**Product**
A four-wheeled planetary rover prototype for field rehearsals. Our service company stages practice missions on volcanic ground for space teams, and builds and repairs its own equipment.

**Goals**
- Carry a 10 kg instrument package on top.
- Drive at 0.8 m/s or more.
- Run for 2 hours at a mean draw of 200 W.
- Turn on the spot fully loaded, even where uneven ground leaves only two wheels carrying.
- Climb a 20° slope loaded, and hold there with the power off.
- Clear 150 mm under the body.

**Limits**
- At most 1,800 × 1,400 × 600 mm, to fit our van.
- At most 50 kg empty, so that two people can lift it.
- No rubber or air in the tyres: crews must see how a planetary wheel digs and slips.

**Must work with**
- Our field battery: 25.9 V, 20 Ah, 250 × 124 × 72 mm, 3.2 kg. It is charged in place and can be changed in the field.
- Our Wi-Fi router: 12 V, 20 W, 0.72 kg, with four antennas that need a clear view.

**Environment and safety**
- Abrasive dust, showers, full sun, air up to 35 °C.
- Emergency stop to ISO 13850, by palm on the rover and by radio. Computer and radio link stay on.

**Service**
- A failed wheel drive is exchanged in the field within 30 minutes, with hand tools and without opening the electronics.

**Volume, cost and making**
- Two rovers a year.
- Aim: 25,000 euros each, parts and labour.
- Made by a small sheet-metal and machining workshop. There is no budget for moulds or press tools, and one fitter does the assembly.

## Design

## What the ground asks of a wheel

I estimate 45 kg empty, with battery and router. The 10 kg payload makes it 55 kg for the load cases, or 135 N a wheel. With only two wheels carrying, each has 270 N.

I assume a side friction of 0.7 and a rolling resistance of 0.1. The wheels stand 1,150 mm apart across and 1,110 mm along.

- **Turn on the spot, four wheels:** (0.7 × 135 × 555/575 + 0.1 × 135) × 0.25 m = 26 N m each.
- **The same on two diagonal wheels:** (0.7 × 270 × 555/575 + 0.1 × 270) × 0.25 m = 52 N m each. This sets the track: at 1,024 mm it would be 56 N m even with the lighter box, and at 1,110 mm all of the reducer's 54 N m.
- **20° slope, two wheels driving:** (185 + 51 N)/2 × 0.25 m = 29 N m each.
- **Side force with two wheels carrying:** 0.7 × 270 = 189 N at the ground.
- **The same with a stone under the outer rim:** the 270 N then acts 106 mm outside the wheel's middle plane.

## Four fixed wheels on a rigid box

| Choice | Alternative | Why it loses |
|---|---|---|
| Skid steering | Four steered wheels | At 1,400 mm overall they swing 43° for a spot turn and reach 248 mm inward. That leaves 692 mm for the body beside them, against 882 mm now, and it adds four actuators |
| Rigid frame | Rocker suspension | More pivots and fitting hours against the cost aim. The price is the two-wheel load case |
| Spoked wheel | 3 mm aluminium disc, 450 mm across | One disc weighs 1.3 kg; 24 spokes with nuts and seats weigh 0.3 kg |
| 100:1 reducer | 80:1 | 0.45 N m × 80 × 65% = 23 N m, short of the 26 N m turn |

A 500 mm wheel puts the axle at 250 mm and the floor just above 200 mm. The body hangs between the wheels, so the router stays below the wheel tops.

## A metal wheel without a press tool

A round tread would need rolling and welding. I use 24 flat-bottomed panels instead, each with two straight bends. Neighbouring lips lie together and make a grouser, under a hemmed cap that takes the wear. The grousers stand 24 mm above the panel middles. Tabs are staked through two pierced rim rings.

The spokes are 2.2 mm wire, drawn to 500 N. At 54 N m each sees roughly 54/(24 × 0.045 m) = 50 N from the torque. Side load matters more: I estimate a loss of 455 N in a two-wheel turn on one rim, which leaves 45 N. On an estimate that doesn't show that none goes slack. The spread in spoke pull has to be added to the sum, and the wheel tested; if the margin is gone, the hub's flanges must stand further apart. Each spoke pulls on a seat in the corner between lip and rim, not on the 1 mm panel alone.

## The drive in each corner

- **Motor:** 0.45 N m continuous × 100 × 65% = 29 N m, rated at 28. At 3,800 rpm the wheel turns at 38 rpm, or 1.0 m/s.
- **Reducer:** a size 17 strain wave set, limited to 54 N m at peak.
- **Brake:** it sits on the rotor, where 0.4 N m becomes 40 N m at the wheel. Holding on 20° with two wheels asks 23 N m.
- **Output bearing:** a 50 × 66 × 8 mm crossed roller bearing reaches into the hub, 18 mm from the wheel's middle plane. The side force gives 189 × 0.25 = 47 N m, and the stone under the outer rim, 124 mm from the bearing, 33 N m more. Across the rollers that is about 2 × 80/0.058 = 2.8 kN. The wheel's 270 N and the side force come on top, and the sum is to be checked against the supplier's rating.
- **Grit:** the hub overlaps the bearing's nose by 16 mm with a 1 mm gap, ahead of a lip seal.

The drive bolts to a corner bracket with two M8 screws. A spigot and a 5 mm dowel, 18.3 mm apart, take the torque. The wheel's 270 N acts 20 mm beside the spigot and adds 5 N m: 59/0.0183 = 3.2 kN, or 164 MPa in the dowel. The plug sits inside the spigot and mates as the drive slides on.

## Rails, box and cover

The bracket's tongue reaches 50 mm into the end of a 26 × 110 × 1.5 mm rail. The worst tilting moment there is about 120 N m. Over screw rows 48 mm apart that is 1.25 kN for each of the two M6 screws in the pulled row, and about 15 MPa of shear in the rail. Cleats and backing plates spread the pull over the 2 mm end wall. All 55 kg at mid-span would bend the two rails to about 8 MPa.

Floor, rails and walls are riveted in sealant. The deck is screwed down on standoffs that squeeze its 6 mm gasket to 4 mm. Two hatches open on battery and fuses; the battery hatch is 330 × 132 mm.

Sun falls on a foil-faced foam blanket under a clear 1.5 mm polycarbonate cover. Between posts 968 mm apart the cover outgrows the aluminium by 1.6 mm over 40 K, or 0.8 mm an end. Its holes leave 1.15 mm round each post, and the payload frame seats on the posts, so the T-handles don't clamp it.

A payload strapped round the body would stand on foam, where a strap can slacken and drop the load on a slope. The frame carries it instead. Two Z-shaped rails lie on the four posts under the T-handles, and two bars are riveted across them, 280 mm apart. The payload is screwed to the bars' rows of 6.6 mm holes or strapped round them. Under 10 kg the rails sag by about 1.3 mm, which the foam under the cover takes up.

For the posts I take a sideways shock of 3 g, with the payload's middle 200 mm above them: 294 N, or 74 N a post. Over 12 mm that is 0.9 N m, or 18 MPa in the post. The tilt pulls at two posts with 39 N each.

## Materials and processes at two a year

| Pieces | Material | Process, and what it asks |
|---|---|---|
| Tread panels, grouser caps | 5052-H32, 1 mm | Laser, straight bends |
| Rim rings, spoke seats | 6061-T6, 2.5 and 3 mm | Laser, flat |
| Spokes | 304, hard-drawn wire | Headed, bent, thread rolled |
| Floor, deck, walls, trays, payload frame | 5052-H32, 1 to 2 mm | Laser, bent; inside radius equals thickness |
| Rails, ledges | 6063-T6 | Sawn, drilled |
| Brackets | 6061-T6 | Milled |
| Drive housings, hub barrels | 6061-T6 | Turned, milled; reducer seats in one chucking |
| Output flanges | 7075-T6 | Turned, hard anodised for the seal |
| Spoke flanges | 7075-T6 | Cut from plate, milled |
| Rotor shafts | 303 | Turned, bearing seats ground |
| Cover | Polycarbonate | Cut, bent hot |
| Stop housing, hub caps | PA12 | Printed |
| Gaskets, blanket | Foam | Cut flat |

Motors, reducers, brakes, bearings, controllers and switchgear are bought.

## Power, leads and stopping

The battery lies low in the middle, between two cross members that also cool the four controllers. Drive leads run through the bracket's tongue and a 32 mm port in the rail. One CAN bus links computer and controllers.

Palm button and radio receiver act on one safety relay. It opens the motor supply, the controllers' torque inputs and the brake supply; computer and router have their own branch. The button leans back at 45° behind the cover's rear lip.

## Building and repairing it

Wheels and drives are built on the bench. The frame is riveted, then brackets, drives and electronics go in, followed by deck, battery, blanket, cover and payload frame. The wheels come last, on six M5 screws each.

To change a drive, the fitter takes off the payload with its frame, unplugs the router, lifts the cover and undoes two M8 screws. The wheel moves over to the new drive. The sealed box stays shut.

## Check against the brief

The antenna stand named below is not in the model yet.

| Target | Verdict |
|---|---|
| 10 kg on top | To be tested on its frame, which leads the load into the four posts instead of the deck |
| 0.8 m/s | Met by drive speed: 1.0 m/s |
| 2 h at 200 W | Met on nominal capacity: 25.9 × 20/200 = 2.6 h |
| Turn on the spot, loaded | Four wheels: 26 of 28 N m at the assumed friction, to be tested. Two diagonal wheels: 52 of 54 N m at the same friction. That is nearly twice the rating of 28 N m, so they can turn only for a short while. At 0.725 it would take all 54 N m, and each kilogram more adds 1 N m, so this turn is still to be tested. How long it may last has to be worked out from the motor's heating; if the ground grips harder, the drive needs a larger reducer |
| 20° slope | Four driving wheels need 15 of 28 N m each. Two need 29, just over the rating, so they can climb only for a short while; the brakes hold. Grip to be tested |
| 150 mm clearance | Met: 183 mm under the brackets' pull rings |
| Size | Met: 1,610 × 1,363 × 500 mm |
| 50 kg | 45 kg estimated; to be weighed |
| No rubber or air in the tyres | Met: treads, rims and spokes are metal |
| Battery | Fits; charged through a socket in the rear wall, changed through the hatch |
| Router | Fits on the cover. Clear view missed to the sides, where the metal front wheels stand as high as the antennas; range to be tested. Before release the antennas need a stand that lifts them over wheel tops and payload and comes off for the van; its height, leads and fixing are to be worked out once the payload's height is known |
| Dust, showers, sun | To be tested; the heat inside the box in full sun and 35 °C air is to be worked out first. The router's vents lie open to rain and dust, so it needs an aired hood, which isn't in the model yet |
| ISO 13850 | Circuit laid out for it; to be tested, and its performance level to be calculated |
| Drive change in 30 min | To be tested |
| 25,000 euros | Not costed; quotes and fitting hours have to be added up before release. Skid steering, no moulds, and one drive and wheel for all corners serve it |

Two more weak spots stay open. The brakes have no hand release, so a dead rover is carried. It needs an outside 24 V feed that opens them, still to be designed. Changing the battery means taking off payload and frame, unplugging the router and lifting cover and blanket first. I have yet to ask the client whether that will do in the field; if not, cover and blanket need a flap over the hatch.

design.py (build123d, millimetres) builds the pieces and their assembly, and ends with product, the parts list, where each made piece names the folder of its shop programs. Its other words: bodies: what moves as one, the first standing still; joins: how the copies of a body hold; joints: a tree, each at 0 in the pose drawn; couples: gears, screws, belts and cables; rolls: how it runs on the floor; cables: drawn only; order: each copy with the way it comes from, and how far; show: about six seconds of the product at work; along: threaded on before the wire is fixed; carries: the load of its use; yearly: how many are made in a year; spec: the ratings, loads, sizes and flows of such a product; drives: what moves each axis; tools: tool points with their payload; unit: two parts of one bought reducer or screw; tolerances: datums, sizes and fits that matter, by piece. Part 1 of 4:

FILE: design.py
"""Four-wheeled, skid-steered planetary rover prototype. The axles run along x; the router end, -y, is the front."""
import math

from build123d import *


# ---- Stance
WHEEL_R, WHEEL_W, TRACK, WHEELBASE = 250, 212, 1150, 1110
AXLE_Z = WHEEL_R
CORNERS = {"front left": (1, -1), "front right": (-1, -1), "rear right": (-1, 1), "rear left": (1, 1)}
WHEEL_TURN = {"front left": 54.5, "front right": 52.5, "rear right": 49.5, "rear left": 26.5}  # of the first spoke, from +y toward +z

# ---- Drum
PANELS, PANEL_T, FLOOR_R = 24, 1, 225
PITCH = 360 / PANELS
RIM_T, RIM_IN_R, RIM_HOLE_R = 2.5, 224, 240
RIM_HOLE_D, RIM_HOLE_TURN, RIM_OVAL = 11, 4.6, (21, 13)
PANEL_L = WHEEL_W - 2 * RIM_T
CAP_LEG_R, LIP_R, CAP_PLAY = 238, WHEEL_R - 2 * PANEL_T, 0.4
GROUSER_HOLES, GROUSER_HOLE_PITCH, RIVET_EVERY = 16, 12.7, 5
RIVET_ROW_R, RIVET_HOLE, DRAIN_ROW_R, DRAIN_HOLE = 243.5, 3.2, 237.5, 2
TAB_R, TAB_W, TAB_PLAY, STAKE_LAP, STAKE_H = 233.5, 7, 0.3, 0.9, 0.7  # tabs through the rims
SLOT_TURN, SLOT_W, SLOT_L = 5, 7, 8  # spoke slot, and its angle from the panel's middle
SLOT_Z = 91
SEAT_T, SEAT_W, SEAT_L, SEAT_EDGE_Y, SEAT_CORNER, SEAT_TAB_W, SEAT_HOLE = 3, 20, 26, 27.8, 9, 6, 8  # the spoke seat's outline and tab

# ---- Hub and spokes
SPOKES, SPOKE_D, SPOKE_BEND_R, SPOKE_LEAD = 12, 2.2, 2.6, 60  # a side, laced two-cross and drawn to 500 N
SPOKE_THREAD_D, SPOKE_THREAD = 2.5, 12  # rolled up from the wire
SPOKE_HEAD_D, SPOKE_HEAD_H, SPOKE_LEG, SPOKE_RUN, SPOKE_PAST = 4.6, 1.8, 2.7, 6.4, 4
NUT_BALL_D, NUT_AF, NUT_H = 9, 5, 3
FLANGE_D, FLANGE_T, FLANGE_GAP, FLANGE_BORE = 102, 4, 32, 81
SPOKE_PCD, TIES, TIE_PCD = 95, 12, 92
SPOKE_HOLE, ELBOW_SINK_D, HEAD_SINK_D = 3, 5.3, 3.9  # sunk on both sides, so that an elbow passes the 2.4 of plain bore
BARREL_D, BARREL_BORE, HUB_WEB_T = 84, 78, 6
BARREL_RECESS = 71.5  # less than the output flange, so that a wheel seats one way round only
LUG_W, NOTCH_W = 7.9, 8  # two lugs key each flange to the barrel
HUB_PILOT, HUB_PCD, HUB_SCREWS = 40, 62, 6
HUB_CAP_D, HUB_CAP_H, HUB_CAP_RIBS = 82, 7, 8

# ---- Drive: z runs outboard from its rear face
DRIVE_X, DRIVE_D, RING_D, NOSE_D = 449, 106, 102, 76
MOTOR_Z, GEAR_Z, FLUTE_END_Z, RING_Z, RING_END_Z, NOSE_END_Z = 8, 60, 81, 87, 98, 122
WHEEL_Z = TRACK / 2 - DRIVE_X
FIT, EDGE = 0.04, 0.5  # play of a pilot, and its lead-in chamfer
REGISTER, SLIP = 0.01, 0.02  # play of what centres the strain wave set, and of a bearing that slides or is bonded; see TOLERANCES
PILOT_D, RING_PILOT_D, PILOT_L = 88, 84, 5
O_CORD, O_GROOVE_W, O_GROOVE_DEPTH = 1.5, 2, 1.15
CASE_PCD, CASE_SCREWS, FLUTES, FLUTE_W = 96, 6, 12, 7
CAP_FLOOR_Z, RECESS_D, CASE_HEAD_Z = 5, 80, 4.5
BOARD_Z, BOARD_T, ENCODER_BOSS_D = 10, 1.6, 7
ENCODER_X, ENCODER_W, ENCODER_R, ENCODER_HOLES, ENCODER_PLUG = (-35, 9), 30, 4, [(-12, 11), (-12, -11)], (-27, 11.5)
SHAFT_Z, BRAKE_Z, BRAKE_D, BRAKE_PCD, BRAKE_BORE = 14, 15, 46, 38, 9
WEB_Z, WEB_END_Z, WINDOW_D, WINDOW_PCD = 29, 38, 16, 66
STATOR_D, STATOR_BORE, STATOR_Z, STACK_L, ROTOR_BORE = 85, 54, 42, 12, 24
GUIDE_D, GUIDE_L, GUIDE_OUT, GUIDE_SEAT, GUIDE_HOLE = 4, 30, 20, 3.98, 4.2  # two pins lead the motor housing from 8 before the magnets reach the stator
REAR_BEARING, REAR_BEARING_Z = (10, 22, 6), 32  # 6900
FRONT_BEARING, FRONT_BEARING_Z = (12, 24, 6), 64  # 6901-2RS, which keeps the gear's grease from motor and brake
SHIELD_D, SHIELD_T, SHIELD_PCD, SHIELD_SCREWS, SHIELD_BORE, SHIELD_THREAD = 70, 3, 63, 4, 21, 8
SEAT_GRIP = 0.01  # of the rotor shaft's two ground seats: m5 is drawn at its middle
SPLINE_Z, SPLINE_D, SPLINE_T, SPLINE_PILOT, SPLINE_PCD, SPLINE_SCREWS = 75.5, 60, 6.5, 48, 54, 12  # size 17 strain wave set
CUP_END_Z, CUP_BOSS_T, CUP_PCD, CUP_BORE, WAVE_BORE, WAVE_END_Z = 102, 5, 19, 10, 10, 83
KEY_W, KEY_L, KEY_DEPTH, BRAKE_KEY_Z, WAVE_KEY_Z = 3, 8, 1.8, 23, 77  # DIN 6885 A 3 x 3 x 8
CROSS_BEARING, CROSS_Z = (50, 66, 8), 104
SEAL = (55, 68, 8)  # DIN 3760
CLAMP_SCREWS, OUTER_CLAMP_PCD, OUTER_CLAMP_T, OUTER_CLAMP_GAP, INNER_CLAMP_PCD, INNER_CLAMP_T, INNER_CLAMP_GAP = 8, 73, 3.5, 0.4, 42, 3, 0.2
SKIRT_L, SKIRT_BORE = 10, 79.5  # the carrier's pilot, which is in its bore before the two splines meet
OUTPUT_D, OUTPUT_Z, HUB_Z = 74, 124, 134
RATIO = 100

# ---- Body
RAIL_X, RAIL_W, RAIL_H, RAIL_WALL, RAIL_Z, BODY_Y = 428, 26, 110, 1.5, 205, 522
INNER_X = RAIL_X - RAIL_W / 2
COVER_X, COVER_Y, COVER_T, COVER_TOP, COVER_LIP_Z, COVER_R = 406, 567, 1.5, 301, 190, 4
COVER_NOTCH = (330, 88)  # in the rear lip, for the switches
BLANKET_T, BLANKET_SET, SKIN_T, GASKET_T, GASKET_SET, GASKET_GRIP = 4, 3.5, 1, 6, 4, 0.3
BLANKET_Z = COVER_TOP - COVER_T - BLANKET_SET
DECK_Z = BLANKET_Z - SKIN_T
FRAME_TOP = DECK_Z - GASKET_SET
FRAME_H = FRAME_TOP - RAIL_Z
HANDLE_X, HANDLE_Y = 381, 484
PAYLOAD_RAIL_L, PAYLOAD_BAR_L, PAYLOAD_BAR_W, PAYLOAD_FOOT, PAYLOAD_H, PAYLOAD_BAR_Y = 1000, 730, 30, 16, 20, 140  # rails and bars are equally high
HANDLE_STUD, HANDLE_POST_D, HANDLE_POST_HOLE = 12, 8.7, 9.5
CLEAT_W, CLEAT_H, CLEAT_T, CLEAT_L = 50, 25, 3, 42
BACKING_L, BACKING_H, BACKING_T = 46, 30, 5
POST_D, POST_TOP, POST_FLAT, PLUG_D, PLUG_DEPTH, PLUG_GRIP = 38, 320, 13, 22, 30, 0.4
POST_COLLAR_D, POST_COLLAR_H, PLUG_SCREW_DROP = 37, 14, 7
POST_Y = BODY_Y + POST_FLAT
PAD_X, PAD_W, PAD_L, PAD_H = WHEELBASE / 2 - POST_Y, 28, 72, DRIVE_X - RAIL_X - POST_FLAT
SPIGOT_D, SPIGOT_L, CABLE_BORE, POST_SCREW_Z, POST_SEAT = 20, 6, 16, 24, 10.5
PLUG_NOSE_D, PLUG_NOSE_L, PLUG_EAR_Y, PLUG_EAR_T, PLUG_PINS_Z = 12, 4.5, 12, 1.5, -4  # the drive's plug mates once dowel and spigot have entered
PEG_D, PEG_L, PEG_AT = 3, 2.5, 6  # clocks its socket in the post
POST_THREAD, POST_LOBE_D, PAD_GROOVE_D = 13, 14, 23.5
DOWEL_D, DOWEL_L, DOWEL_OUT, DOWEL_AT, DOWEL_SEAT, DOWEL_HOLE = 5, 18, 8, (8, 16.5), 4.98, 5.1  # takes the drive's torque, with the spigot
TONGUE_L, TONGUE_H, TONGUE_W = 50, 76, 22.6
TONGUE_SCREWS = [(y, z) for y in (18, 40) for z in (-24, 24)]  # from the rail's end and from the axle
WALL_T, WALL_TOP_W, WALL_FOOT_W = 2, 52, 24
SHEET_T, MEMBER_Y, MEMBER_W, MEMBER_RIVET_Z = 1.5, 67.5, 22, (222, 261)
LEDGE_W, LEDGE_T, LEDGE_Y, LEDGE_RIVET_Y, LEDGE_RIVET_DROP = 20, 2, 469, range(-420, 421, 140), 13
DECK_SCREW_INSET, DECK_SCREW_Y, DECK_HOLE = 11, range(-420, 421, 120), 5
SIDE_RIVET_Y, CROSS_RIVET_X, RIVET_INSET = range(-450, 451, 100), range(-360, 361, 120), 14
HATCH_Y, HATCH, HATCH_LAP, HATCH_SEAM = (0, 274), (330, 132), 16, 0.6  # under the blanket, over the battery and over the fuses
LID_SCREW_X, HATCH_SCREW_X = (-160, 0, 160), (-189, -63, 63, 189)
BLIND_HOLE = 4.1
RAIL_PORT_Y, RAIL_PORT_D, MEMBER_PORT_X, MEMBER_PORT_D = 448, 32, 185, 40  # cable ways that pass a plug; the rail's lies at the tongue's tip

# ---- Electrics
BATTERY, BATTERY_TRAY_X, BATTERY_TRAY_Z, BATTERY_TRAY_H, BATTERY_RIVET_X = (250, 124, 72), 155, 209, 30, (-140, 140)
MAT_T, MAT_SET, MAT_L, STRAP_W, STRAP_Y, STRAP_HOLE_X = 6, 4, 240, 20, 40, 141
BATTERY_Z = BATTERY_TRAY_Z + SHEET_T + MAT_SET
TRAY_X, TRAY_L, TRAY_Y, TRAY_H, TRAY_FOOT = 160, 230, 290, 14, 22
TRAY_RIVETS = [(i * (TRAY_X + 13), y) for i in (-1, 1) for y in (-95, 0, 95)]
EAR_T, EAR_OUT = 3, 6  # mounting flange of the bought units
CONTROLLER, CONTROLLER_X, THERMAL_T = (72, 56, 22), 272, 0.5
COMPUTER, COMPUTER_AT = (130, 100, 44), (-70, 0)  # places on their trays
INERTIAL, INERTIAL_AT = (36, 30, 14), (-100, 85)
CONVERTER, CONVERTER_AT = (62, 50, 24), [(90, 50), (90, -50)]
CONTACTOR, CONTACTOR_AT = (44, 40, 38), (80, 0)
SAFETY_RELAY, SAFETY_RELAY_AT = (90, 64, 23), (92, 78)
CHOPPER, CHOPPER_AT = (100, 40, 24), (-80, 94)
FUSE, FUSE_AT = (56, 26, 24), (110, -60)
POWER_BOARD, POWER_BOARD_R, POWER_BOARD_AT, POWER_BOARD_LIFT = (-80, -55, 80, 85), 4, (-65, -20), 8  # its corners, about its origin
POWER_BOARD_HOLES = [(x, y) for x in (-74, -26, 24, 74) for y in (-49, 79)] + [(74, 3), (-74, 20), (-1, 44)]
POWER_PLUGS = {"J1": (62, 22), "J2": (62, -16), "J3": (36, -38), "J4": (12, -38), "J5": (-14, -38), "J6": (-38, -38), "J7": (34, 44), "J8": (14, 44), "J9": (-18, 63.25),
               "J10": (-61, -38), "J11": (-64, 70), "J12": (-5, 62), "J13": (8, 62), "J14": (21, 62), "J15": (34, 62), "J16": (60, 71)}
SADDLE_Y, SADDLE_WINDOW = (210, 350), (8, 38)
PANEL_HOLE = 22.3  # IEC 60947-5-1 panel hole
ISOLATOR_X, RESET_X, RECEIVER_X, CHARGE_X, VENT_X = 80, -60, -112, 135, -155
# The stop button leans back from a housing in the middle of the rear wall: clear of the cover's lip for a palm from above or behind, and below the deck
STOP_AT, STOP_TILT, STOP_FACE, STOP_DEPTH = (67, -10), 45, 48, 26
STOP_W, STOP_Z, STOP_WALL, STOP_BOSS, STOP_PORT_D = 60, (-41, 27), 3, 11, 22
STOP_SCREWS = [(i * (STOP_W - STOP_BOSS) / 2, z) for i in (-1, 1) for z in (-35, 17)]
GLAND_AT, GLAND_HOLE, GLAND_CLEAR = [(-8, -320), (-92, -338)], 12.2, 22

# ---- Router
ROUTER_TAPE_T, ROUTER_TAPE_Y = 1, (-500, -410)
ROUTER_Z = COVER_TOP + ROUTER_TAPE_T
ROUTER_BACK = -368
SIDE_ANTENNA, REAR_ANTENNA, ANTENNA_L = (167, -406, 28), (51, -340, 35), 154

CLEAR = {3: 3.4, 4: 4.5, 5: 5.5, 6: 6.6, 8: 9}
CLINCH = {4: (5.4, 7.9, 2)}  # shank, body, height
INSERT = (5, 4, 6)  # outside, thread, length
STANDOFF_D = {3: 4.2, 4: 7.1}
UP = (Align.CENTER, Align.CENTER, Align.MIN)


# ================================================================ sketch helpers
def sin(a):
    return math.sin(math.radians(a))


def cos(a):
    return math.cos(math.radians(a))


def polar(r, a, across=0):
    return (r * cos(a) - across * sin(a), r * sin(a) + across * cos(a))


def bolt_circle(pcd, count, first=0):
    return [polar(pcd / 2, first + 360 * k / count) for k in range(count)]


def chamfered(profile):
    """Corners (diameter, z) or (diameter, z, chamfer) of a turned outline, as points (radius, z)."""
    points = [Vector(p[0] / 2, p[1]) for p in profile]
    out = []
    for k, (p, corner) in enumerate(zip(points, profile)):
        ends = [p + (points[(k + i) % len(points)] - p).normalized() * corner[2] for i in (-1, 1)] if len(corner) > 2 else [p]
        out += [(q.X, q.Y) for q in ends]
    return out


def half_section(profile):
    return Face(Wire.make_polygon([(r, 0, z) for r, z in chamfered(profile)]))


def ring_section(outer, inner, z0, z1):
    return half_section([(inner, z0), (outer, z0), (outer, z1), (inner, z1)])


def folded(plane, corners, t, radii):
    """Section of a folded sheet, from the corners of its middle line and the inside radius at each bend."""
    p = [Vector(*c) for c in corners]
    radii = radii if isinstance(radii, list) else [radii] * (len(p) - 2)
    ways = [(b - a).normalized() for a, b in zip(p, p[1:])]
    left = [Vector(-w.Y, w.X) for w in ways]
    edges = []
    for side in (t / 2, -t / 2):
        last = p[0] + left[0] * side
        for k, r in enumerate(radii):
            hand = math.copysign(1, ways[k].cross(ways[k + 1]).Z)
            middle = r + t / 2
            centre = p[k + 1] - ways[k] * middle * math.tan(math.radians(ways[k].get_angle(ways[k + 1])) / 2) + left[k] * hand * middle
            arc = [centre + n * (side - hand * middle) for n in (left[k], (left[k] + left[k + 1]).normalized(), left[k + 1])]
            edges += [Edge.make_line(last, arc[0])] if (arc[0] - last).length > 1e-6 else []
            edges.append(Edge.make_three_point_arc(*arc))
            last = arc[2]
        edges.append(Edge.make_line(last, p[-1] + left[-1] * side))
    edges += [Edge.make_line(q + n * t / 2, q - n * t / 2) for q, n in ((p[0], left[0]), (p[-1], left[-1]))]
    return plane * Face(Wire.combine(edges)[0])


def oval(length, width):
    """An oval of four arcs, long along y."""
    a, b = length / 2, width / 2
    end = 0.75 * b
    flank = ((a - end) ** 2 + b * b - end * end) / (2 * (b - end))
    share = flank / (flank - end)
    x, y = (b - flank) * (1 - share), (a - end) * share
    arcs = [((x, -y), (b, 0), (x, y)), ((x, y), (0, a), (-x, y)), ((-x, y), (-b, 0), (-x, -y)), ((-x, -y), (0, -a), (x, -y))]
    return Face(Wire([Edge.make_three_point_arc(*arc) for arc in arcs]))


def discs(points, d, plane=Plane.XY):
    return [plane * Pos(*p) * Face(Wire.make_circle(d / 2)) for p in points]


def level(z):
    return Plane.XY.offset(z)


def blind_hole(d, depth):
    """Half section of a drilled hole that goes down from z = 0 and ends in the drill's point."""
    return half_section([(0, 0), (d, 0), (d, -depth), (0, -depth - 0.18 * d)])


def reamed(d, depth):
    """Half section of a blind reamed hole: its drill goes a little further."""
    core, end = round(d - 0.2, 1), depth + 0.6
    return half_section([(0, 0), (d, 0), (d, -depth), (core, -depth), (core, -end), (0, -end - 0.18 * core)])


def tapped(d, depth):
    """Half section of a blind thread: the tap drill goes three pitches further."""
    core, end = d - THREAD_PITCH[d], depth + 3 * THREAD_PITCH[d]
    return half_section([(0, 0), (d, 0), (d, -depth), (core, -depth), (core, -end), (0, -end - 0.18 * core)])


def tools_at(section, places):
    """The revolved section, once at each place."""
    return [place * Solid.revolve(section, 360, Axis.Z) for place in places]


def from_above(points, z):
    return [Pos(*p, z) for p in points]


def from_below(points, z):
    return [Pos(*p, z) * Rot(180, 0, 0) for p in points]


def toward(origin, z_dir, x_dir=None):
    return Plane(origin, x_dir, z_dir).location if x_dir else Plane(origin, z_dir=z_dir).location


THREAD_PITCH = {2.5: 0.45, 3: 0.5, 4: 0.7, 5: 0.8, 6: 1, 8: 1.25}


# ================================================================ wheel
GROUSER_Z = [(k - (GROUSER_HOLES - 1) / 2) * GROUSER_HOLE_PITCH for k in range(GROUSER_HOLES)]
SLOT_Y = FLOOR_R * math.tan(math.radians(SLOT_TURN))
SEAT_R, SEAT_TAB_Y = FLOOR_R + PANEL_T, SEAT_EDGE_Y - SEAT_W + SEAT_TAB_W / 2


def grouser_plane(turn):
    """The radial plane in which two lips meet: x is the radius, y runs along the axle."""
    return Plane((0, 0, 0), x_dir=(*polar(1, turn), 0), z_dir=(*polar(1, turn - 90), 0))


def make_tread_panel(staked=True):
    """A shallow pan. Each lip lies against that of the next panel, and the two make a grouser."""
    t, half = PANEL_T, PITCH / 2
    root = (FLOOR_R + t / 2 - t / 2 * sin(half)) / cos(half)
    middle = [polar(LIP_R, -half, t / 2), polar(root, -half, t / 2), polar(root, half, -t / 2), polar(LIP_R, half, -t / 2)]
    with BuildPart() as panel:
        extrude(folded(Plane.XY, middle, t, t), PANEL_L / 2, both=True)
        for turn, inward in ((half, 1), (-half, -1)):
            lip = grouser_plane(turn)
            with BuildSketch(lip):  # tabs
                with Locations((TAB_R, 0)):
                    Rectangle(TAB_W, WHEEL_W + (0 if staked else 2 * STAKE_H * (t + STAKE_LAP) / t))
            extrude(amount=inward * t)
            if staked:
                with BuildSketch(lip):
                    with Locations(*[(TAB_R, i * (WHEEL_W + STAKE_H) / 2) for i in (-1, 1)]):
                        Rectangle(TAB_W, STAKE_H)
                extrude(amount=inward * (t + STAKE_LAP))
            extrude(discs([(RIVET_ROW_R, z) for z in GROUSER_Z], RIVET_HOLE, lip) + discs([(DRAIN_ROW_R, z) for z in GROUSER_Z], DRAIN_HOLE, lip), inward * t, mode=Mode.SUBTRACT)
        with BuildSketch(Plane.YZ.offset(FLOOR_R)):  # slots for the spokes
            with Locations(*[(SLOT_Y, i * SLOT_Z) for i in (-1, 1)]):
                RectangleRounded(SLOT_W, SLOT_L, 1)
        extrude(amount=t, mode=Mode.SUBTRACT)
    return panel.part


def make_grouser_cap():
    """A hemmed strip that is riveted over two lips and takes the wear."""
    t, leg, length = PANEL_T, LIP_R - CAP_LEG_R, PANEL_L - CAP_PLAY
    with BuildPart() as cap:
        with BuildSketch(level(-length / 2)), Locations((CAP_LEG_R, 0)):
            SlotCenterToCenter(2 * leg, 4 * t)
            SlotCenterToCenter(2 * leg, 2 * t, mode=Mode.SUBTRACT)
            Rectangle(2 * leg, 5 * t, align=(Align.MAX, Align.CENTER), mode=Mode.SUBTRACT)
        extrude(amount=length)
        extrude(discs([(RIVET_ROW_R, z) for z in GROUSER_Z], RIVET_HOLE, grouser_plane(0)), 2 * t, both=True, mode=Mode.SUBTRACT)
    return cap.part


def make_rim_ring():
    with BuildPart() as rim:
        with BuildSketch():
            Circle(WHEEL_R)
            Circle(RIM_IN_R, mode=Mode.SUBTRACT)
            with PolarLocations(RIM_HOLE_R, PANELS):
                add(oval(*RIM_OVAL), mode=Mode.SUBTRACT)
            for turn in (-RIM_HOLE_TURN, RIM_HOLE_TURN):
                with PolarLocations(RIM_HOLE_R, PANELS, turn):
                    Circle(RIM_HOLE_D / 2, mode=Mode.SUBTRACT)
            with PolarLocations(TAB_R, PANELS, PITCH / 2):
                Rectangle(TAB_W + TAB_PLAY, 2 * PANEL_T + TAB_PLAY, mode=Mode.SUBTRACT)
            with PolarLocations(SEAT_R, SPOKES), Locations((0, SEAT_TAB_Y)):
                Rectangle(SEAT_T + TAB_PLAY, SEAT_TAB_W + TAB_PLAY, align=(Align.MIN, Align.CENTER), mode=Mode.SUBTRACT)
        extrude(amount=RIM_T)
    return rim.part


def make_spoke_seat(staked=True):
    """Lies on the panel, in the corner between lip and rim, and leads the spoke's pull into both. x runs round the wheel, y along the axle."""
    x0, x1, y1 = SEAT_EDGE_Y - SEAT_W, SEAT_EDGE_Y, PANEL_L / 2
    head = SEAT_TAB_W + 2 * STAKE_LAP
    with BuildPart() as seat:
        with BuildSketch():
            Polygon((x1, y1), (x0, y1), (x0, y1 - SEAT_L + SEAT_CORNER), (x0 + SEAT_CORNER, y1 - SEAT_L), (x1, y1 - SEAT_L), align=None)
            with Locations((SEAT_TAB_Y, y1)):
                Rectangle(SEAT_TAB_W, RIM_T + (0 if staked else STAKE_H * head / SEAT_TAB_W), align=(Align.CENTER, Align.MIN))
            if staked:
                with Locations((SEAT_TAB_Y, y1 + RIM_T)):
                    Rectangle(head, STAKE_H, align=(Align.CENTER, Align.MIN))
            with Locations((SLOT_Y, SLOT_Z)):
                Circle(SEAT_HOLE / 2, mode=Mode.SUBTRACT)
        extrude(amount=SEAT_T / 2, both=True)
    return seat.part


# The ball of the first spoke nut rests in its seat's hole.
NUT_AT = Vector(*polar(SEAT_R + SEAT_T + math.sqrt(NUT_BALL_D**2 - SEAT_HOLE**2) / 2, -SLOT_TURN, SLOT_Y), SLOT_Z)


def spoke_shape(outer):
    """Its bends, each as the straight before it and its angle, and the straight up to the nut.
    An outer spoke has its elbow outside the flange. An inner one runs along the flange's inner face, and bends again over its edge."""
    r, reach = SPOKE_BEND_R, math.dist(polar(SPOKE_PCD / 2, SPOKE_LEAD if outer else -SPOKE_LEAD), (NUT_AT.X, NUT_AT.Y))
    if outer:
        bends, feed, ahead, aside = [], SPOKE_LEG, NUT_AT.Z - FLANGE_GAP / 2 - SPOKE_LEG, reach - r
    else:
        bends, feed, ahead, aside = [(SPOKE_LEG, 90)], SPOKE_RUN, reach - r - SPOKE_RUN, NUT_AT.Z - FLANGE_GAP / 2 - FLANGE_T + SPOKE_LEG
    straight = math.sqrt(ahead**2 + aside**2 - r**2)
    return [*bends, (feed, math.degrees(math.atan2(aside, ahead) + math.atan2(r, straight)))], straight


def spoke_stations(outer):
    """The places on its line at the head, where each bend starts and ends, and at the nut's centre."""
    bends, straight = spoke_shape(outer)
    places = [Location()]
    for feed, angle in bends:
        places.append(places[-1] * Pos(0, 0, feed))
        places.append(places[-1] * Pos(SPOKE_BEND_R, 0) * Rot(0, angle, 0) * Pos(-SPOKE_BEND_R, 0))
    return [*places, places[-1] * Pos(0, 0, straight)]


def spoke_wire(outer):
    places = spoke_stations(outer)
    places[-1] *= Pos(0, 0, SPOKE_PAST)
    return Wire([Edge.make_tangent_arc(a.position, Plane(a).z_dir, b.position) if k % 2 else Edge.make_line(a.position, b.position)
                 for k, (a, b) in enumerate(zip(places, places[1:]))])


def make_spoke(outer):
    path, tip = spoke_wire(outer), Plane(spoke_stations(outer)[-1]).offset(SPOKE_PAST)
    with BuildPart() as spoke:
        with BuildSketch():
            Circle(SPOKE_D / 2)
        sweep(path=path)
        extrude(discs([(0, 0)], SPOKE_HEAD_D), -SPOKE_HEAD_H)
        extrude(discs([(0, 0)], SPOKE_THREAD_D, tip), -SPOKE_THREAD)
    return spoke.part


def make_outer_spoke():
    return make_spoke(True)


def make_inner_spoke():
    return make_spoke(False)


def make_spoke_nut():
    with BuildPart() as nut:
        Sphere(NUT_BALL_D / 2, arc_size2=0, align=None)
        with BuildSketch():
            RegularPolygon(NUT_AF / 2, 6, major_radius=False)
        extrude(amount=NUT_H)
        Cylinder(SPOKE_THREAD_D / 2, 2 * NUT_BALL_D, mode=Mode.SUBTRACT)
    return nut.part


SPOKE_HOLES = bolt_circle(SPOKE_PCD, SPOKES)
INNER_ELBOWS, OUTER_ELBOWS = SPOKE_HOLES[0::2], SPOKE_HOLES[1::2]
TIE_HEADS = bolt_circle(TIE_PCD, TIES // 2, 180 / TIES)
TIE_THREADS = bolt_circle(TIE_PCD, TIES // 2, -180 / TIES)
SINK_D = 6.8  # for an ISO 10642 M3 head
LUG_RELIEF_D = 3.4  # the cutter's corners lie beyond the barrel, so that a lug bears with its whole flank
LUG_RELIEFS = [(i * (FLANGE_BORE / 2 - 0.2), j * (LUG_W + LUG_RELIEF_D) / 2) for i in (-1, 1) for j in (-1, 1)]


def countersunk(depth, d=CLEAR[3], sink=SINK_D):
    return half_section([(0, 0), (sink, 0), (d, (d - sink) / 2), (d, -depth), (0, -depth)])


def flange_bore():
    with BuildSketch() as bore:
        Circle(FLANGE_BORE / 2)
        Rectangle(FLANGE_D, LUG_W, mode=Mode.SUBTRACT)
        Circle(BARREL_BORE / 2)
        with Locations(*LUG_RELIEFS):
            Circle(LUG_RELIEF_D / 2)
    return bore.sketch


def make_spoke_flange():
    """Both flanges are alike: each tie screw has its head in one and its thread in the other, and is tightened to 0.3 N m."""
    bore = flange_bore()
    with BuildPart() as flange:
        revolve(ring_section(FLANGE_D, BARREL_BORE, 0, FLANGE_T), Axis.Z)
        extrude(bore, FLANGE_T, mode=Mode.SUBTRACT)
        extrude(discs(TIE_THREADS, 3), FLANGE_T, mode=Mode.SUBTRACT)
        add(tools_at(countersunk(FLANGE_T, SPOKE_HOLE, ELBOW_SINK_D), from_above(OUTER_ELBOWS, FLANGE_T) + from_below(INNER_ELBOWS, 0)), mode=Mode.SUBTRACT)
        add(tools_at(countersunk(FLANGE_T, SPOKE_HOLE, HEAD_SINK_D), from_above(INNER_ELBOWS, FLANGE_T) + from_below(OUTER_ELBOWS, 0)), mode=Mode.SUBTRACT)
        add(tools_at(countersunk(FLANGE_T), from_above(TIE_HEADS, FLANGE_T)), mode=Mode.SUBTRACT)
    return flange.part


BARREL_Z = (WHEEL_Z - FLANGE_GAP / 2, WHEEL_Z + FLANGE_GAP / 2)
BARREL_ENDS = (BARREL_Z[0] - FLANGE_T + 0.2, BARREL_Z[1] + FLANGE_T - 0.2)
HUB_HOLES = bolt_circle(HUB_PCD, HUB_SCREWS)
HUB_BARREL = [(BARREL_BORE, BARREL_ENDS[0]), (FLANGE_BORE - FIT, BARREL_ENDS[0], EDGE), (FLANGE_BORE - FIT, BARREL_Z[0]), (BARREL_D, BARREL_Z[0]),
              (BARREL_D, BARREL_Z[1]), (FLANGE_BORE - FIT, BARREL_Z[1]), (FLANGE_BORE - FIT, BARREL_ENDS[1], EDGE), (BARREL_RECESS, BARREL_ENDS[1]),
              (BARREL_RECESS, HUB_Z + HUB_WEB_T), (HUB_PILOT, HUB_Z + HUB_WEB_T), (HUB_PILOT, HUB_Z, EDGE), (BARREL_BORE, HUB_Z)]


def make_hub_barrel():
    with BuildPart() as barrel:
        revolve(half_section(HUB_BARREL), Axis.Z)
        extrude(discs(HUB_HOLES, CLEAR[5], level(HUB_Z)), HUB_WEB_T, mode=Mode.SUBTRACT)
        for z, way in zip(BARREL_Z, (-1, 1)):  # notches for the flanges' lugs
            with BuildSketch(level(z)):
                Rectangle(FLANGE_D, NOTCH_W)
            extrude(amount=way * FLANGE_T, mode=Mode.SUBTRACT)
    return barrel.part


HUB_PILOT_END = HUB_Z + HUB_WEB_T - 1
HUB_CAP_Z = BARREL_Z[1] + FLANGE_T
HUB_CAP_TOP = HUB_CAP_Z + HUB_CAP_H


def make_hub_cap():
    top, wall, boss = HUB_CAP_TOP, 2.5, 13
    with BuildPart() as cap:
        revolve(half_section([(CLEAR[4], HUB_PILOT_END), (boss, HUB_PILOT_END), (boss, top - 2 - wall), (HUB_CAP_D - 2 * wall, top - 2 - wall),
                              (HUB_CAP_D - 2 * wall, HUB_CAP_Z), (HUB_CAP_D, HUB_CAP_Z), (HUB_CAP_D, top, 1.5), (HUB_CAP_D - 8, top), (HUB_CAP_D - 12, top - 2),
                              (boss + 4, top - 2), (boss, top + 1), (CLEAR[4], top + 1)]), Axis.Z)
        with BuildSketch(level(top - 2)):  # ribs
            with PolarLocations(HUB_CAP_D / 4 + 1.5, HUB_CAP_RIBS):
                Rectangle(HUB_CAP_D / 2 - 10, 1.6)
        extrude(amount=1.2)
    return cap.part


# ================================================================ drive
CASE_HOLES = bolt_circle(CASE_PCD, CASE_SCREWS)
FLUTE_TURN = 180 / FLUTES
RING_HOLES = bolt_circle(CASE_PCD, FLUTES, FLUTE_TURN)
PAD_HOLES = [(PAD_X, i * POST_SCREW_Z) for i in (-1, 1)]
PAD_DOWEL = (PAD_X + DOWEL_AT[0], DOWEL_AT[1])
PLUG_EARS = [(PAD_X, i * PLUG_EAR_Y) for i in (-1, 1)]
GUIDES = [polar(CASE_PCD / 2, a) for a in (90, 210)]
CASE_HEAD_D, CASE_THREAD, ENCODER_THREAD = 7.5, 11, 6
# O-ring grooves: diameter of the pilot, and z of the groove's middle
CAP_GROOVE, GEAR_GROOVE, RING_GROOVE = (PILOT_D, MOTOR_Z + PILOT_L / 2), (PILOT_D, GEAR_Z - PILOT_L / 2), (RING_PILOT_D, RING_Z - 2)


def groove(d, z):
    return ring_section(d + 1, d - 2 * O_GROOVE_DEPTH, z - O_GROOVE_W / 2, z + O_GROOVE_W / 2)


def pad_outline():
    with BuildSketch() as pad:
        with Locations((PAD_X, 0)):
            RectangleRounded(PAD_W, PAD_L, 8)
    return pad.sketch


def recess_outline():
    """Two lobes stand in the recess, and keep the post screws' threads blind."""
    with BuildSketch() as recess:
        Circle(RECESS_D / 2)
        for x, y in PAD_HOLES:
            SlotCenterPoint((2 * x, 2 * y), (x, y), POST_LOBE_D, mode=Mode.SUBTRACT)
        fillet([v for v in recess.vertices() if v.X > 0 and abs(v.Y) > 1 and math.hypot(v.X, v.Y) > RECESS_D / 2 - 0.01], 4.5)
    return recess.sketch


REAR_CAP = [(0, 0), (DRIVE_D, 0, EDGE), (DRIVE_D, MOTOR_Z), (PILOT_D - FIT, MOTOR_Z), (PILOT_D - FIT, MOTOR_Z + PILOT_L, EDGE), (0, MOTOR_Z + PILOT_L)]


def make_rear_cap():
    """Closes the drive and carries the encoder board and the plug. Its pad and hollow spigot sit on the corner bracket."""
    pad, recess = pad_outline(), Pos(0, 0, CAP_FLOOR_Z) * recess_outline()
    with BuildPart() as cap:
        revolve(half_section(REAR_CAP), Axis.Z)
        revolve(groove(*CAP_GROOVE), Axis.Z, mode=Mode.SUBTRACT)
        extrude(recess, MOTOR_Z, mode=Mode.SUBTRACT)
        extrude(discs(ENCODER_HOLES, ENCODER_BOSS_D, level(CAP_FLOOR_Z)), BOARD_Z - CAP_FLOOR_Z)
        extrude(pad, -PAD_H)
        tip = -PAD_H - SPIGOT_L
        add(tools_at(half_section([(0, 0), (SPIGOT_D - FIT, 0), (SPIGOT_D - FIT, tip, EDGE), (0, tip)]), [Pos(PAD_X, 0)]))
        add(tools_at(ring_section(PAD_GROOVE_D + O_GROOVE_W, PAD_GROOVE_D - O_GROOVE_W, 0, O_GROOVE_DEPTH), [Pos(PAD_X, 0, -PAD_H)]), mode=Mode.SUBTRACT)
        extrude(discs([(PAD_X, 0)], CABLE_BORE) + discs(CASE_HOLES, CLEAR[4]), 20, both=True, mode=Mode.SUBTRACT)
        add(tools_at(tapped(8, POST_THREAD), from_below(PAD_HOLES, -PAD_H)), mode=Mode.SUBTRACT)
        add(tools_at(reamed(DOWEL_SEAT, DOWEL_L - DOWEL_OUT), from_below([PAD_DOWEL], -PAD_H)), mode=Mode.SUBTRACT)
        extrude(discs(CASE_HOLES, CASE_HEAD_D), CASE_HEAD_Z, mode=Mode.SUBTRACT)
        add(tools_at(tapped(3, ENCODER_THREAD), from_above(ENCODER_HOLES, BOARD_Z) + from_above(PLUG_EARS, CAP_FLOOR_Z)), mode=Mode.SUBTRACT)
    return cap.part


BRAKE_HOLES = bolt_circle(BRAKE_PCD, 3, 60)
WINDOWS = bolt_circle(WINDOW_PCD, 6)
WAVE_SPRING_H = 1  # as fitted; the spring's waves are left off
STACK_END_Z, WINDING_ROOM_D = STATOR_Z + STACK_L, STATOR_D - 3
MOTOR_HOUSING = [(PILOT_D, MOTOR_Z, EDGE), (DRIVE_D, MOTOR_Z, EDGE), (DRIVE_D, GEAR_Z, EDGE), (PILOT_D, GEAR_Z, EDGE), (PILOT_D, STACK_END_Z + EDGE),
                 (STATOR_D, STACK_END_Z + EDGE, EDGE), (STATOR_D, STATOR_Z), (WINDING_ROOM_D, STATOR_Z), (WINDING_ROOM_D, WEB_END_Z), (REAR_BEARING[1] + SLIP, WEB_END_Z, EDGE),
                 (REAR_BEARING[1] + SLIP, REAR_BEARING_Z - WAVE_SPRING_H), (18, REAR_BEARING_Z - WAVE_SPRING_H), (18, WEB_Z), (PILOT_D, WEB_Z)]


def make_motor_housing():
    with BuildPart() as housing:
        revolve(half_section(MOTOR_HOUSING), Axis.Z)
        extrude(discs(CASE_HOLES, CLEAR[4]) + discs(WINDOWS, WINDOW_D) + discs(BRAKE_HOLES, 3), GEAR_Z, mode=Mode.SUBTRACT)
        add(tools_at(blind_hole(GUIDE_HOLE, GUIDE_OUT + 1), from_above(GUIDES, GEAR_Z)), mode=Mode.SUBTRACT)
    return housing.part


SPLINE_HOLES = bolt_circle(SPLINE_PCD, SPLINE_SCREWS)
FRONT_BEARING_END = FRONT_BEARING_Z + FRONT_BEARING[2]
SHIELD_HOLES, SHIELD_Z, SHIELD_END_Z = bolt_circle(SHIELD_PCD, SHIELD_SCREWS, 45), FRONT_BEARING_Z - 1, SPLINE_Z - 3
GEAR_HOUSING = [(WINDING_ROOM_D, GEAR_Z - PILOT_L), (PILOT_D - SLIP, GEAR_Z - PILOT_L, EDGE), (PILOT_D - SLIP, GEAR_Z), (DRIVE_D, GEAR_Z, EDGE), (DRIVE_D, RING_Z, 1),
                (RING_PILOT_D, RING_Z, EDGE), (RING_PILOT_D, SPLINE_Z), (SPLINE_PILOT, SPLINE_Z, EDGE), (SPLINE_PILOT, SHIELD_Z, EDGE), (WINDING_ROOM_D, SHIELD_Z)]


def make_gear_housing():
    """One bore centres the circular spline and the end shield; the mesh is seen through it before the wave generator goes in. The screws of the gold ring lie in the flutes."""
    with BuildPart() as housing:
        revolve(half_section(GEAR_HOUSING), Axis.Z)
        revolve(groove(*GEAR_GROOVE), Axis.Z, mode=Mode.SUBTRACT)
        with BuildSketch(level(GEAR_Z)):
            with PolarLocations(CASE_PCD / 2 + FLUTE_W, FLUTES, FLUTE_TURN):
                SlotCenterToCenter(2 * FLUTE_W, FLUTE_W)
        extrude(amount=FLUTE_END_Z - GEAR_Z, mode=Mode.SUBTRACT)
        extrude(discs(RING_HOLES, CLEAR[3]) + discs(SPLINE_HOLES, 3), RING_Z, mode=Mode.SUBTRACT)
        add(tools_at(tapped(4, CASE_THREAD), from_below(CASE_HOLES, GEAR_Z)), mode=Mode.SUBTRACT)
        add(tools_at(tapped(3, SHIELD_THREAD), from_below(SHIELD_HOLES, SHIELD_Z)), mode=Mode.SUBTRACT)
        add(tools_at(reamed(GUIDE_SEAT, GUIDE_L - GUIDE_OUT), from_below(GUIDES, GEAR_Z)), mode=Mode.SUBTRACT)
    return housing.part


END_SHIELD = [(FRONT_BEARING[1] + SLIP, SHIELD_Z - SHIELD_T, EDGE), (SHIELD_D, SHIELD_Z - SHIELD_T, EDGE), (SHIELD_D, SHIELD_Z), (SPLINE_PILOT - REGISTER, SHIELD_Z),
              (SPLINE_PILOT - REGISTER, SHIELD_END_Z, EDGE), (SHIELD_BORE, SHIELD_END_Z), (SHIELD_BORE, FRONT_BEARING_END), (FRONT_BEARING[1] + SLIP, FRONT_BEARING_END)]


def make_end_shield():
    """Carries the rotor's front bearing. Its pilot is in the gear housing before the wave generator meets the flexspline"""
    with BuildPart() as shield:
        revolve(half_section(END_SHIELD), Axis.Z)
        extrude(discs(SHIELD_HOLES, CLEAR[3]), SHIELD_Z, mode=Mode.SUBTRACT)
    return shield.part


CROSS_END_Z, SEAL_Z, CARRIER_Z = CROSS_Z + CROSS_BEARING[2], NOSE_END_Z - SEAL[2], RING_Z - 4.5
OUTER_CLAMP_HOLES, OUTER_CLAMP_THREAD = bolt_circle(OUTER_CLAMP_PCD, CLAMP_SCREWS), 7.5
OUTER_ABUTMENT, INNER_ABUTMENT = 61, 54
SKIRT_Z, CROSS_SEAT_D, CROSS_SHAFT_D = RING_Z - SKIRT_L, CROSS_BEARING[1] + REGISTER, CROSS_BEARING[0] - REGISTER
BEARING_CARRIER = [(CROSS_SEAT_D, CARRIER_Z, EDGE), (SKIRT_BORE, CARRIER_Z), (SKIRT_BORE, SKIRT_Z, 0.3), (RING_PILOT_D - REGISTER, SKIRT_Z, EDGE), (RING_PILOT_D - REGISTER, RING_Z),
                   (RING_D, RING_Z), (RING_D, RING_END_Z, 1), (NOSE_D, RING_END_Z), (NOSE_D, NOSE_END_Z, EDGE), (SEAL[1], NOSE_END_Z, EDGE), (SEAL[1], SEAL_Z),
                   (OUTER_ABUTMENT, SEAL_Z), (OUTER_ABUTMENT, CROSS_END_Z), (CROSS_SEAT_D, CROSS_END_Z)]


def make_bearing_carrier():
    """The gold ring. Its nose takes the output bearing into the hub, which overlaps it as a labyrinth."""
    with BuildPart() as carrier:
        revolve(half_section(BEARING_CARRIER), Axis.Z)
        revolve(groove(*RING_GROOVE), Axis.Z, mode=Mode.SUBTRACT)
        extrude(discs(RING_HOLES, 3), RING_END_Z, mode=Mode.SUBTRACT)
        add(tools_at(tapped(3, OUTER_CLAMP_THREAD), from_below(OUTER_CLAMP_HOLES, CARRIER_Z)), mode=Mode.SUBTRACT)
    return carrier.part


OUTER_CLAMP_D, OUTER_CLAMP_Z = SKIRT_BORE - 0.5, CARRIER_Z - OUTER_CLAMP_GAP - OUTER_CLAMP_T
OUTER_CLAMP = [(OUTER_ABUTMENT + 0.5, OUTER_CLAMP_Z), (OUTER_CLAMP_D, OUTER_CLAMP_Z), (OUTER_CLAMP_D, CARRIER_Z - OUTER_CLAMP_GAP, EDGE),
               (CROSS_BEARING[1] - 0.2, CARRIER_Z - OUTER_CLAMP_GAP), (CROSS_BEARING[1] - 0.2, CROSS_Z, EDGE), (OUTER_ABUTMENT + 0.5, CROSS_Z)]


def make_outer_clamp_ring():
    with BuildPart() as ring:
        revolve(half_section(OUTER_CLAMP), Axis.Z)
        extrude(discs(OUTER_CLAMP_HOLES, CLEAR[3]), CROSS_Z, mode=Mode.SUBTRACT)
    return ring.part


CUP_HOLES, CUP_THREAD = bolt_circle(CUP_PCD, 6), 13
INNER_CLAMP_HOLES, INNER_CLAMP_THREAD = bolt_circle(INNER_CLAMP_PCD, CLAMP_SCREWS, 180 / CLAMP_SCREWS), 7
CUP_SEAT_D, HUB_CAP_THREAD, OUTPUT_POCKET, OUTPUT_POCKET_Z = 30, 12, (34, 14), 122
OUTPUT_FLANGE = [(0, CUP_END_Z - 2), (CUP_BORE - REGISTER, CUP_END_Z - 2, EDGE), (CUP_BORE - REGISTER, CUP_END_Z), (CUP_SEAT_D, CUP_END_Z, EDGE), (CUP_SEAT_D, CROSS_Z + INNER_CLAMP_GAP),
                 (CROSS_SHAFT_D, CROSS_Z + INNER_CLAMP_GAP, EDGE), (CROSS_SHAFT_D, CROSS_END_Z), (SEAL[0], CROSS_END_Z, EDGE), (SEAL[0], OUTPUT_Z), (OUTPUT_D, OUTPUT_Z, EDGE),
                 (OUTPUT_D, HUB_Z, EDGE), (HUB_PILOT - FIT, HUB_Z), (HUB_PILOT - FIT, HUB_PILOT_END, EDGE), (0, HUB_PILOT_END)]


def make_output_flange():
    with BuildPart() as flange:
        revolve(half_section(OUTPUT_FLANGE), Axis.Z)
        revolve(ring_section(*OUTPUT_POCKET, OUTPUT_POCKET_Z, HUB_PILOT_END), Axis.Z, mode=Mode.SUBTRACT)
        extrude(discs(HUB_HOLES, 5, level(OUTPUT_Z)), HUB_Z - OUTPUT_Z, mode=Mode.SUBTRACT)
        add(tools_at(tapped(5, CUP_THREAD), from_below(CUP_HOLES, CUP_END_Z)), mode=Mode.SUBTRACT)
        add(tools_at(tapped(3, INNER_CLAMP_THREAD), from_below(INNER_CLAMP_HOLES, CROSS_Z + INNER_CLAMP_GAP)), mode=Mode.SUBTRACT)
        add(tools_at(tapped(4, HUB_CAP_THREAD), [Pos(0, 0, HUB_PILOT_END)]), mode=Mode.SUBTRACT)
    return flange.part


INNER_CLAMP_Z = CROSS_Z - INNER_CLAMP_T
INNER_CLAMP = [(CUP_SEAT_D + 0.5, INNER_CLAMP_Z), (INNER_ABUTMENT, INNER_CLAMP_Z), (INNER_ABUTMENT, CROSS_Z), (CUP_SEAT_D + 0.5, CROSS_Z)]


def make_inner_clamp_ring():
    with BuildPart() as ring:
        revolve(half_section(INNER_CLAMP), Axis.Z)
        add(tools_at(countersunk(INNER_CLAMP_T), from_below(INNER_CLAMP_HOLES, INNER_CLAMP_Z)), mode=Mode.SUBTRACT)
    return ring.part


MAGNET_D, MAGNET_H, SHAFT_THREAD, COLLAR_D = 6, 2.5, 10, 28
MAGNET_SEAT, SHAFT_END_Z = MAGNET_D + 0.05, WAVE_END_Z - 0.3
REAR_SEAT_D, FRONT_SEAT_D = REAR_BEARING[0] + SEAT_GRIP, FRONT_BEARING[0] + SEAT_GRIP
KEYWAYS = [(BRAKE_BORE, BRAKE_KEY_Z), (WAVE_BORE, WAVE_KEY_Z)]
ROTOR_SHAFT = [(0, SHAFT_Z), (BRAKE_BORE - 0.02, SHAFT_Z, 0.3), (BRAKE_BORE - 0.02, WEB_Z), (REAR_SEAT_D, WEB_Z, 0.3), (REAR_SEAT_D, WEB_END_Z), (13, WEB_END_Z),
               (13, STATOR_Z), (ROTOR_BORE - FIT, STATOR_Z, EDGE), (ROTOR_BORE - FIT, STACK_END_Z), (COLLAR_D, STACK_END_Z), (COLLAR_D, STACK_END_Z + 2), (15, STACK_END_Z + 2),
               (15, FRONT_BEARING_Z), (FRONT_SEAT_D, FRONT_BEARING_Z), (FRONT_SEAT_D, FRONT_BEARING_END - 0.3, 0.3), (WAVE_BORE - 0.02, FRONT_BEARING_END - 0.3),
               (WAVE_BORE - 0.02, SHAFT_END_Z, 0.3), (0, SHAFT_END_Z)]


def make_rotor_shaft():
    with BuildPart() as shaft:
        revolve(half_section(ROTOR_SHAFT), Axis.Z)
        extrude(discs([(0, 0)], MAGNET_SEAT, level(SHAFT_Z)), MAGNET_H, mode=Mode.SUBTRACT)
        add(tools_at(tapped(4, SHAFT_THREAD), [Pos(0, 0, SHAFT_END_Z)]), mode=Mode.SUBTRACT)
        for d, z in KEYWAYS:
            with BuildSketch(Plane.YZ.offset(d / 2 - KEY_DEPTH)):
                with Locations((0, z)):
                    SlotOverall(KEY_L, KEY_W, rotation=90)
            extrude(amount=KEY_W, mode=Mode.SUBTRACT)
    return shaft.part

def make_encoder_board():
    with BuildPart() as board:
        with BuildSketch():
            with Locations((sum(ENCODER_X) / 2, 0)):
                RectangleRounded(ENCODER_X[1] - ENCODER_X[0], ENCODER_W, ENCODER_R)
            with Locations(*ENCODER_HOLES):
                Circle(1.6, mode=Mode.SUBTRACT)
        extrude(amount=BOARD_T)
    return board.part


# ---------------------------------------------------------------- bought parts of the drive
def make_turned(profile):
    with BuildPart() as part:
        revolve(half_section(profile), Axis.Z)
    return part.part


def make_ring(outer, inner, height):
    return make_turned([(inner, 0), (outer, 0), (outer, height), (inner, height)])


def raceway(bearing, land):
    middle = bearing[2] / 2
    return [(land, middle - 1), (land - 1.2, middle - 0.4), (land - 1.2, middle + 0.4), (land, middle + 1)]


def make_inner_ring(bearing, land):
    return make_turned([(bearing[0], 0, 0.3), (land, 0), *raceway(bearing, land), (land, bearing[2]), (bearing[0], bearing[2], 0.3)])


def make_outer_ring(bearing, land):
    """With the rolling elements, which run in the inner ring's raceway, and the seals, which stand back from the faces."""
    d, w, rim = bearing[1], bearing[2], bearing[1] - 0.32 * (bearing[1] - bearing[0])
    return make_turned([(land + 0.1, 0.3), (rim, 0.3), (rim, 0), (d, 0, 0.3), (d, w, 0.3), (rim, w), (rim, w - 0.3), (land + 0.1, w - 0.3), *raceway(bearing, land + 0.1)[::-1]])


def make_stator():
    """Eighteen wound teeth in a laminated yoke."""
    with BuildPart() as stator:
        revolve(half_section([(STATOR_BORE, STATOR_Z), (STATOR_D - FIT, STATOR_Z, 0.3), (STATOR_D - FIT, STACK_END_Z), (STATOR_BORE, STACK_END_Z)]), Axis.Z)
        with BuildSketch(level(STATOR_Z - 3)):
            with PolarLocations(34, 18):
                RectangleRounded(11, 8.5, 2)
        extrude(amount=STACK_L + 6)
    return stator.part


def make_rotor():
    """Twenty magnets on a steel hub."""
    with BuildPart() as rotor:
        revolve(half_section([(ROTOR_BORE, STATOR_Z), (STATOR_BORE - 1, STATOR_Z), (STATOR_BORE - 1, STACK_END_Z), (ROTOR_BORE, STACK_END_Z, 0.3)]), Axis.Z)
        with BuildSketch(level(STATOR_Z)):
            with PolarLocations(STATOR_BORE / 2 - 1, 20):
                Rectangle(4, 1)
        extrude(amount=STACK_L, mode=Mode.SUBTRACT)
    return rotor.part


def hub_keyway(d):
    return Pos(d / 2, 0) * Face(Wire.make_rect(2 * (KEY_W - KEY_DEPTH + 0.2), KEY_W))


BRAKE_HEAD_Z, BRAKE_DISC_Z = BRAKE_Z + 3.2, (WEB_Z - 5, WEB_Z - 3)


def make_brake_body():
    z0, z1 = BRAKE_DISC_Z[0] - 0.1, BRAKE_DISC_Z[1] + 0.1
    with BuildPart() as brake:
        revolve(half_section([(17, BRAKE_Z), (BRAKE_D, BRAKE_Z, EDGE), (BRAKE_D, WEB_Z), (17, WEB_Z), (17, z1), (32, z1), (32, z0), (17, z0)]), Axis.Z)
        extrude(discs(BRAKE_HOLES, CLEAR[3]), WEB_Z, mode=Mode.SUBTRACT)
        extrude(discs(BRAKE_HOLES, 6), BRAKE_HEAD_Z, mode=Mode.SUBTRACT)
    return brake.part


def make_brake_disc():
    """The hub is keyed and bonded to the shaft. The disc, which floats on it, is drawn as one with it"""
    with BuildPart() as disc:
        revolve(ring_section(16, BRAKE_BORE, BRAKE_Z + 3, WEB_Z), Axis.Z)
        revolve(ring_section(31, 16, *BRAKE_DISC_Z), Axis.Z)
        extrude(hub_keyway(BRAKE_BORE), WEB_Z, dir=(0, 0, 1), mode=Mode.SUBTRACT)
    return disc.part


def make_circular_spline():
    with BuildPart() as spline:
        revolve(half_section([(44, SPLINE_Z - 2.5), (SPLINE_PILOT - REGISTER, SPLINE_Z - 2.5, 0.3), (SPLINE_PILOT - REGISTER, SPLINE_Z), (SPLINE_D, SPLINE_Z),
                              (SPLINE_D, SPLINE_Z + SPLINE_T, 0.3), (44, SPLINE_Z + SPLINE_T)]), Axis.Z)
        extrude(discs(SPLINE_HOLES, CLEAR[3]), RING_Z, mode=Mode.SUBTRACT)
    return spline.part


def make_flexspline():
    teeth, floor, boss = SPLINE_Z + SPLINE_T + 1, CUP_END_Z - 2, CUP_END_Z - CUP_BOSS_T
    with BuildPart() as cup:
        revolve(half_section([(42.1, SPLINE_Z), (43.9, SPLINE_Z), (43.9, teeth), (43.1, teeth), (43.1, floor), (27.2, floor), (27.2, CUP_END_Z), (CUP_BORE, CUP_END_Z, 0.3),
                              (CUP_BORE, boss), (28, boss), (28, floor - 0.5), (42.1, floor - 0.5)]), Axis.Z)
        extrude(discs(CUP_HOLES, CLEAR[5]), CUP_END_Z, mode=Mode.SUBTRACT)
    return cup.part


def make_wave_generator():
    with BuildPart() as wave:
        revolve(half_section([(WAVE_BORE, FRONT_BEARING_END), (15, FRONT_BEARING_END), (15, SPLINE_Z - 2), (18, SPLINE_Z - 2), (18, SPLINE_Z + 0.5), (42, SPLINE_Z + 0.5),
                              (42, SPLINE_Z + SPLINE_T), (18, SPLINE_Z + SPLINE_T), (18, WAVE_END_Z), (WAVE_BORE, WAVE_END_Z)]), Axis.Z)
        extrude(hub_keyway(WAVE_BORE), WAVE_END_Z, dir=(0, 0, 1), mode=Mode.SUBTRACT)
    return wave.part


def make_key():
    with BuildPart() as key:
        with BuildSketch(Plane.YZ):
            SlotOverall(KEY_L, KEY_W, rotation=90)
        extrude(amount=KEY_W)
    return key.part


def make_lip_seal():
    """The lip stands 0.2 into its hard-anodised track, and the rubber jacket is 0.25 larger than its seat."""
    bore, d, w = SEAL[0], SEAL[1] + 0.25, SEAL[2]
    return make_turned([(d, 0, EDGE), (d, w), (bore + 2, w), (bore - 0.4, 3), (bore + 2, 1.5), (bore + 4, 1.5), (bore + 4, w - 1.5), (d - 3, w - 1.5), (d - 3, 0)])


DRIVE_LEADS = {"motor": (4.5, (2, 0)), "brake": (2.5, (0, -4.5)), "encoder": (3, (0, 4.5))}  # diameter, and place in the plug


def make_drive_plug():
    """Screwed into the rear cap from inside. Its nose, with a keyway, stands out of the spigot"""
    body, room, tip, top = CABLE_BORE - 0.2, CABLE_BORE - 2.5, -PAD_H - SPIGOT_L, CAP_FLOOR_Z + PLUG_EAR_T
    with BuildPart() as plug:
        revolve(half_section([(0, tip - PLUG_NOSE_L), (PLUG_NOSE_D, tip - PLUG_NOSE_L, EDGE), (PLUG_NOSE_D, tip), (body, tip), (body, top), (0, top)]), Axis.Z)
        with BuildSketch(level(CAP_FLOOR_Z)):
            SlotOverall(2 * PLUG_EAR_Y + 7, CABLE_BORE + 3, rotation=90)
            with Locations((0, -PLUG_EAR_Y), (0, PLUG_EAR_Y)):
                Circle(CLEAR[3] / 2, mode=Mode.SUBTRACT)
        extrude(amount=PLUG_EAR_T)
        extrude(discs([(0, 0)], room, level(PLUG_PINS_Z)), top - PLUG_PINS_Z, mode=Mode.SUBTRACT)
        with Locations((PLUG_NOSE_D / 2, 0, tip - PLUG_NOSE_L)):
            Box(2, 2.4, PLUG_NOSE_L, align=UP, mode=Mode.SUBTRACT)
    return plug.part


def make_drive_socket():
    """Stands on the floor of the post's seat. Its leads leave sideways, into the tongue"""
    d, mouth, top = SPIGOT_D - 0.1, PLUG_NOSE_D + 0.4, SPIGOT_SEAT_DEPTH - SPIGOT_L - 0.5
    with BuildPart() as socket:
        revolve(half_section([(0, 0), (d, 0, EDGE), (d, top), (mouth, top, EDGE), (mouth, top - PLUG_NOSE_L), (0, top - PLUG_NOSE_L)]), Axis.Z)
        extrude(discs([(PEG_AT, 0)], PEG_D), -PEG_L)
        with Locations((mouth / 2, 0, top - PLUG_NOSE_L)):  # key
            Box(2, 2, PLUG_NOSE_L - EDGE, align=UP)
    return socket.part


def make_o_ring(outside):
    with BuildPart() as ring:
        Torus((outside - O_CORD) / 2, O_CORD / 2)
    return ring.part


# ---------------------------------------------------------------- fasteners
def make_screw(d, length, profile, key, top):
    with BuildPart() as screw:
        revolve(half_section([(0, -length), (d, -length, 0.1 * d), *profile, (0, top)]), Axis.Z)
        with BuildSketch(level(top)):
            RegularPolygon(key / 2, 6, major_radius=False)
        extrude(amount=-0.4 * d, mode=Mode.SUBTRACT)
    return screw.part


def make_cap_screw(d, length):
    head, key = {3: (5.5, 2.5), 4: (7, 3), 5: (8.5, 4), 6: (10, 5), 8: (13, 6)}[d]
    return make_screw(d, length, [(d, 0), (head, 0), (head, d, 0.1 * d)], key, d)


def make_button_screw(d, length):
    return make_screw(d, length, [(d, 0), (1.9 * d, 0), (1.9 * d, 0.1 * d), (1.5 * d, 0.37 * d), (0.9 * d, 0.55 * d)], {3: 2, 4: 2.5}[d], 0.55 * d)


def make_low_head_screw(d, length, head=1.5):
    return make_screw(d, length, [(d, 0), (2 * d, 0), (2 * d, head, 0.4)], 0.6 * d, head)


def make_countersunk_screw(length):
    return make_screw(3, length, [(3, -1.86), (6.72, 0)], 2, 0)


def make_set_screw(d, length):
    return make_screw(d, length, [(d, 0, 0.1 * d)], d / 2, 0)


def make_dowel(d, length):
    return make_turned([(0, 0), (d, 0, 0.1 * d), (d, length, 0.1 * d), (0, length)])


def make_rivet(d, grip):
    head, high = 1.75 * d, 0.6 * d
    return make_turned([(0, high), (0.6 * head, 0.75 * high), (head, 0), (d, 0), (d, -grip), (head, -grip), (0.6 * head, -grip - 0.75 * high), (0, -grip - high)])
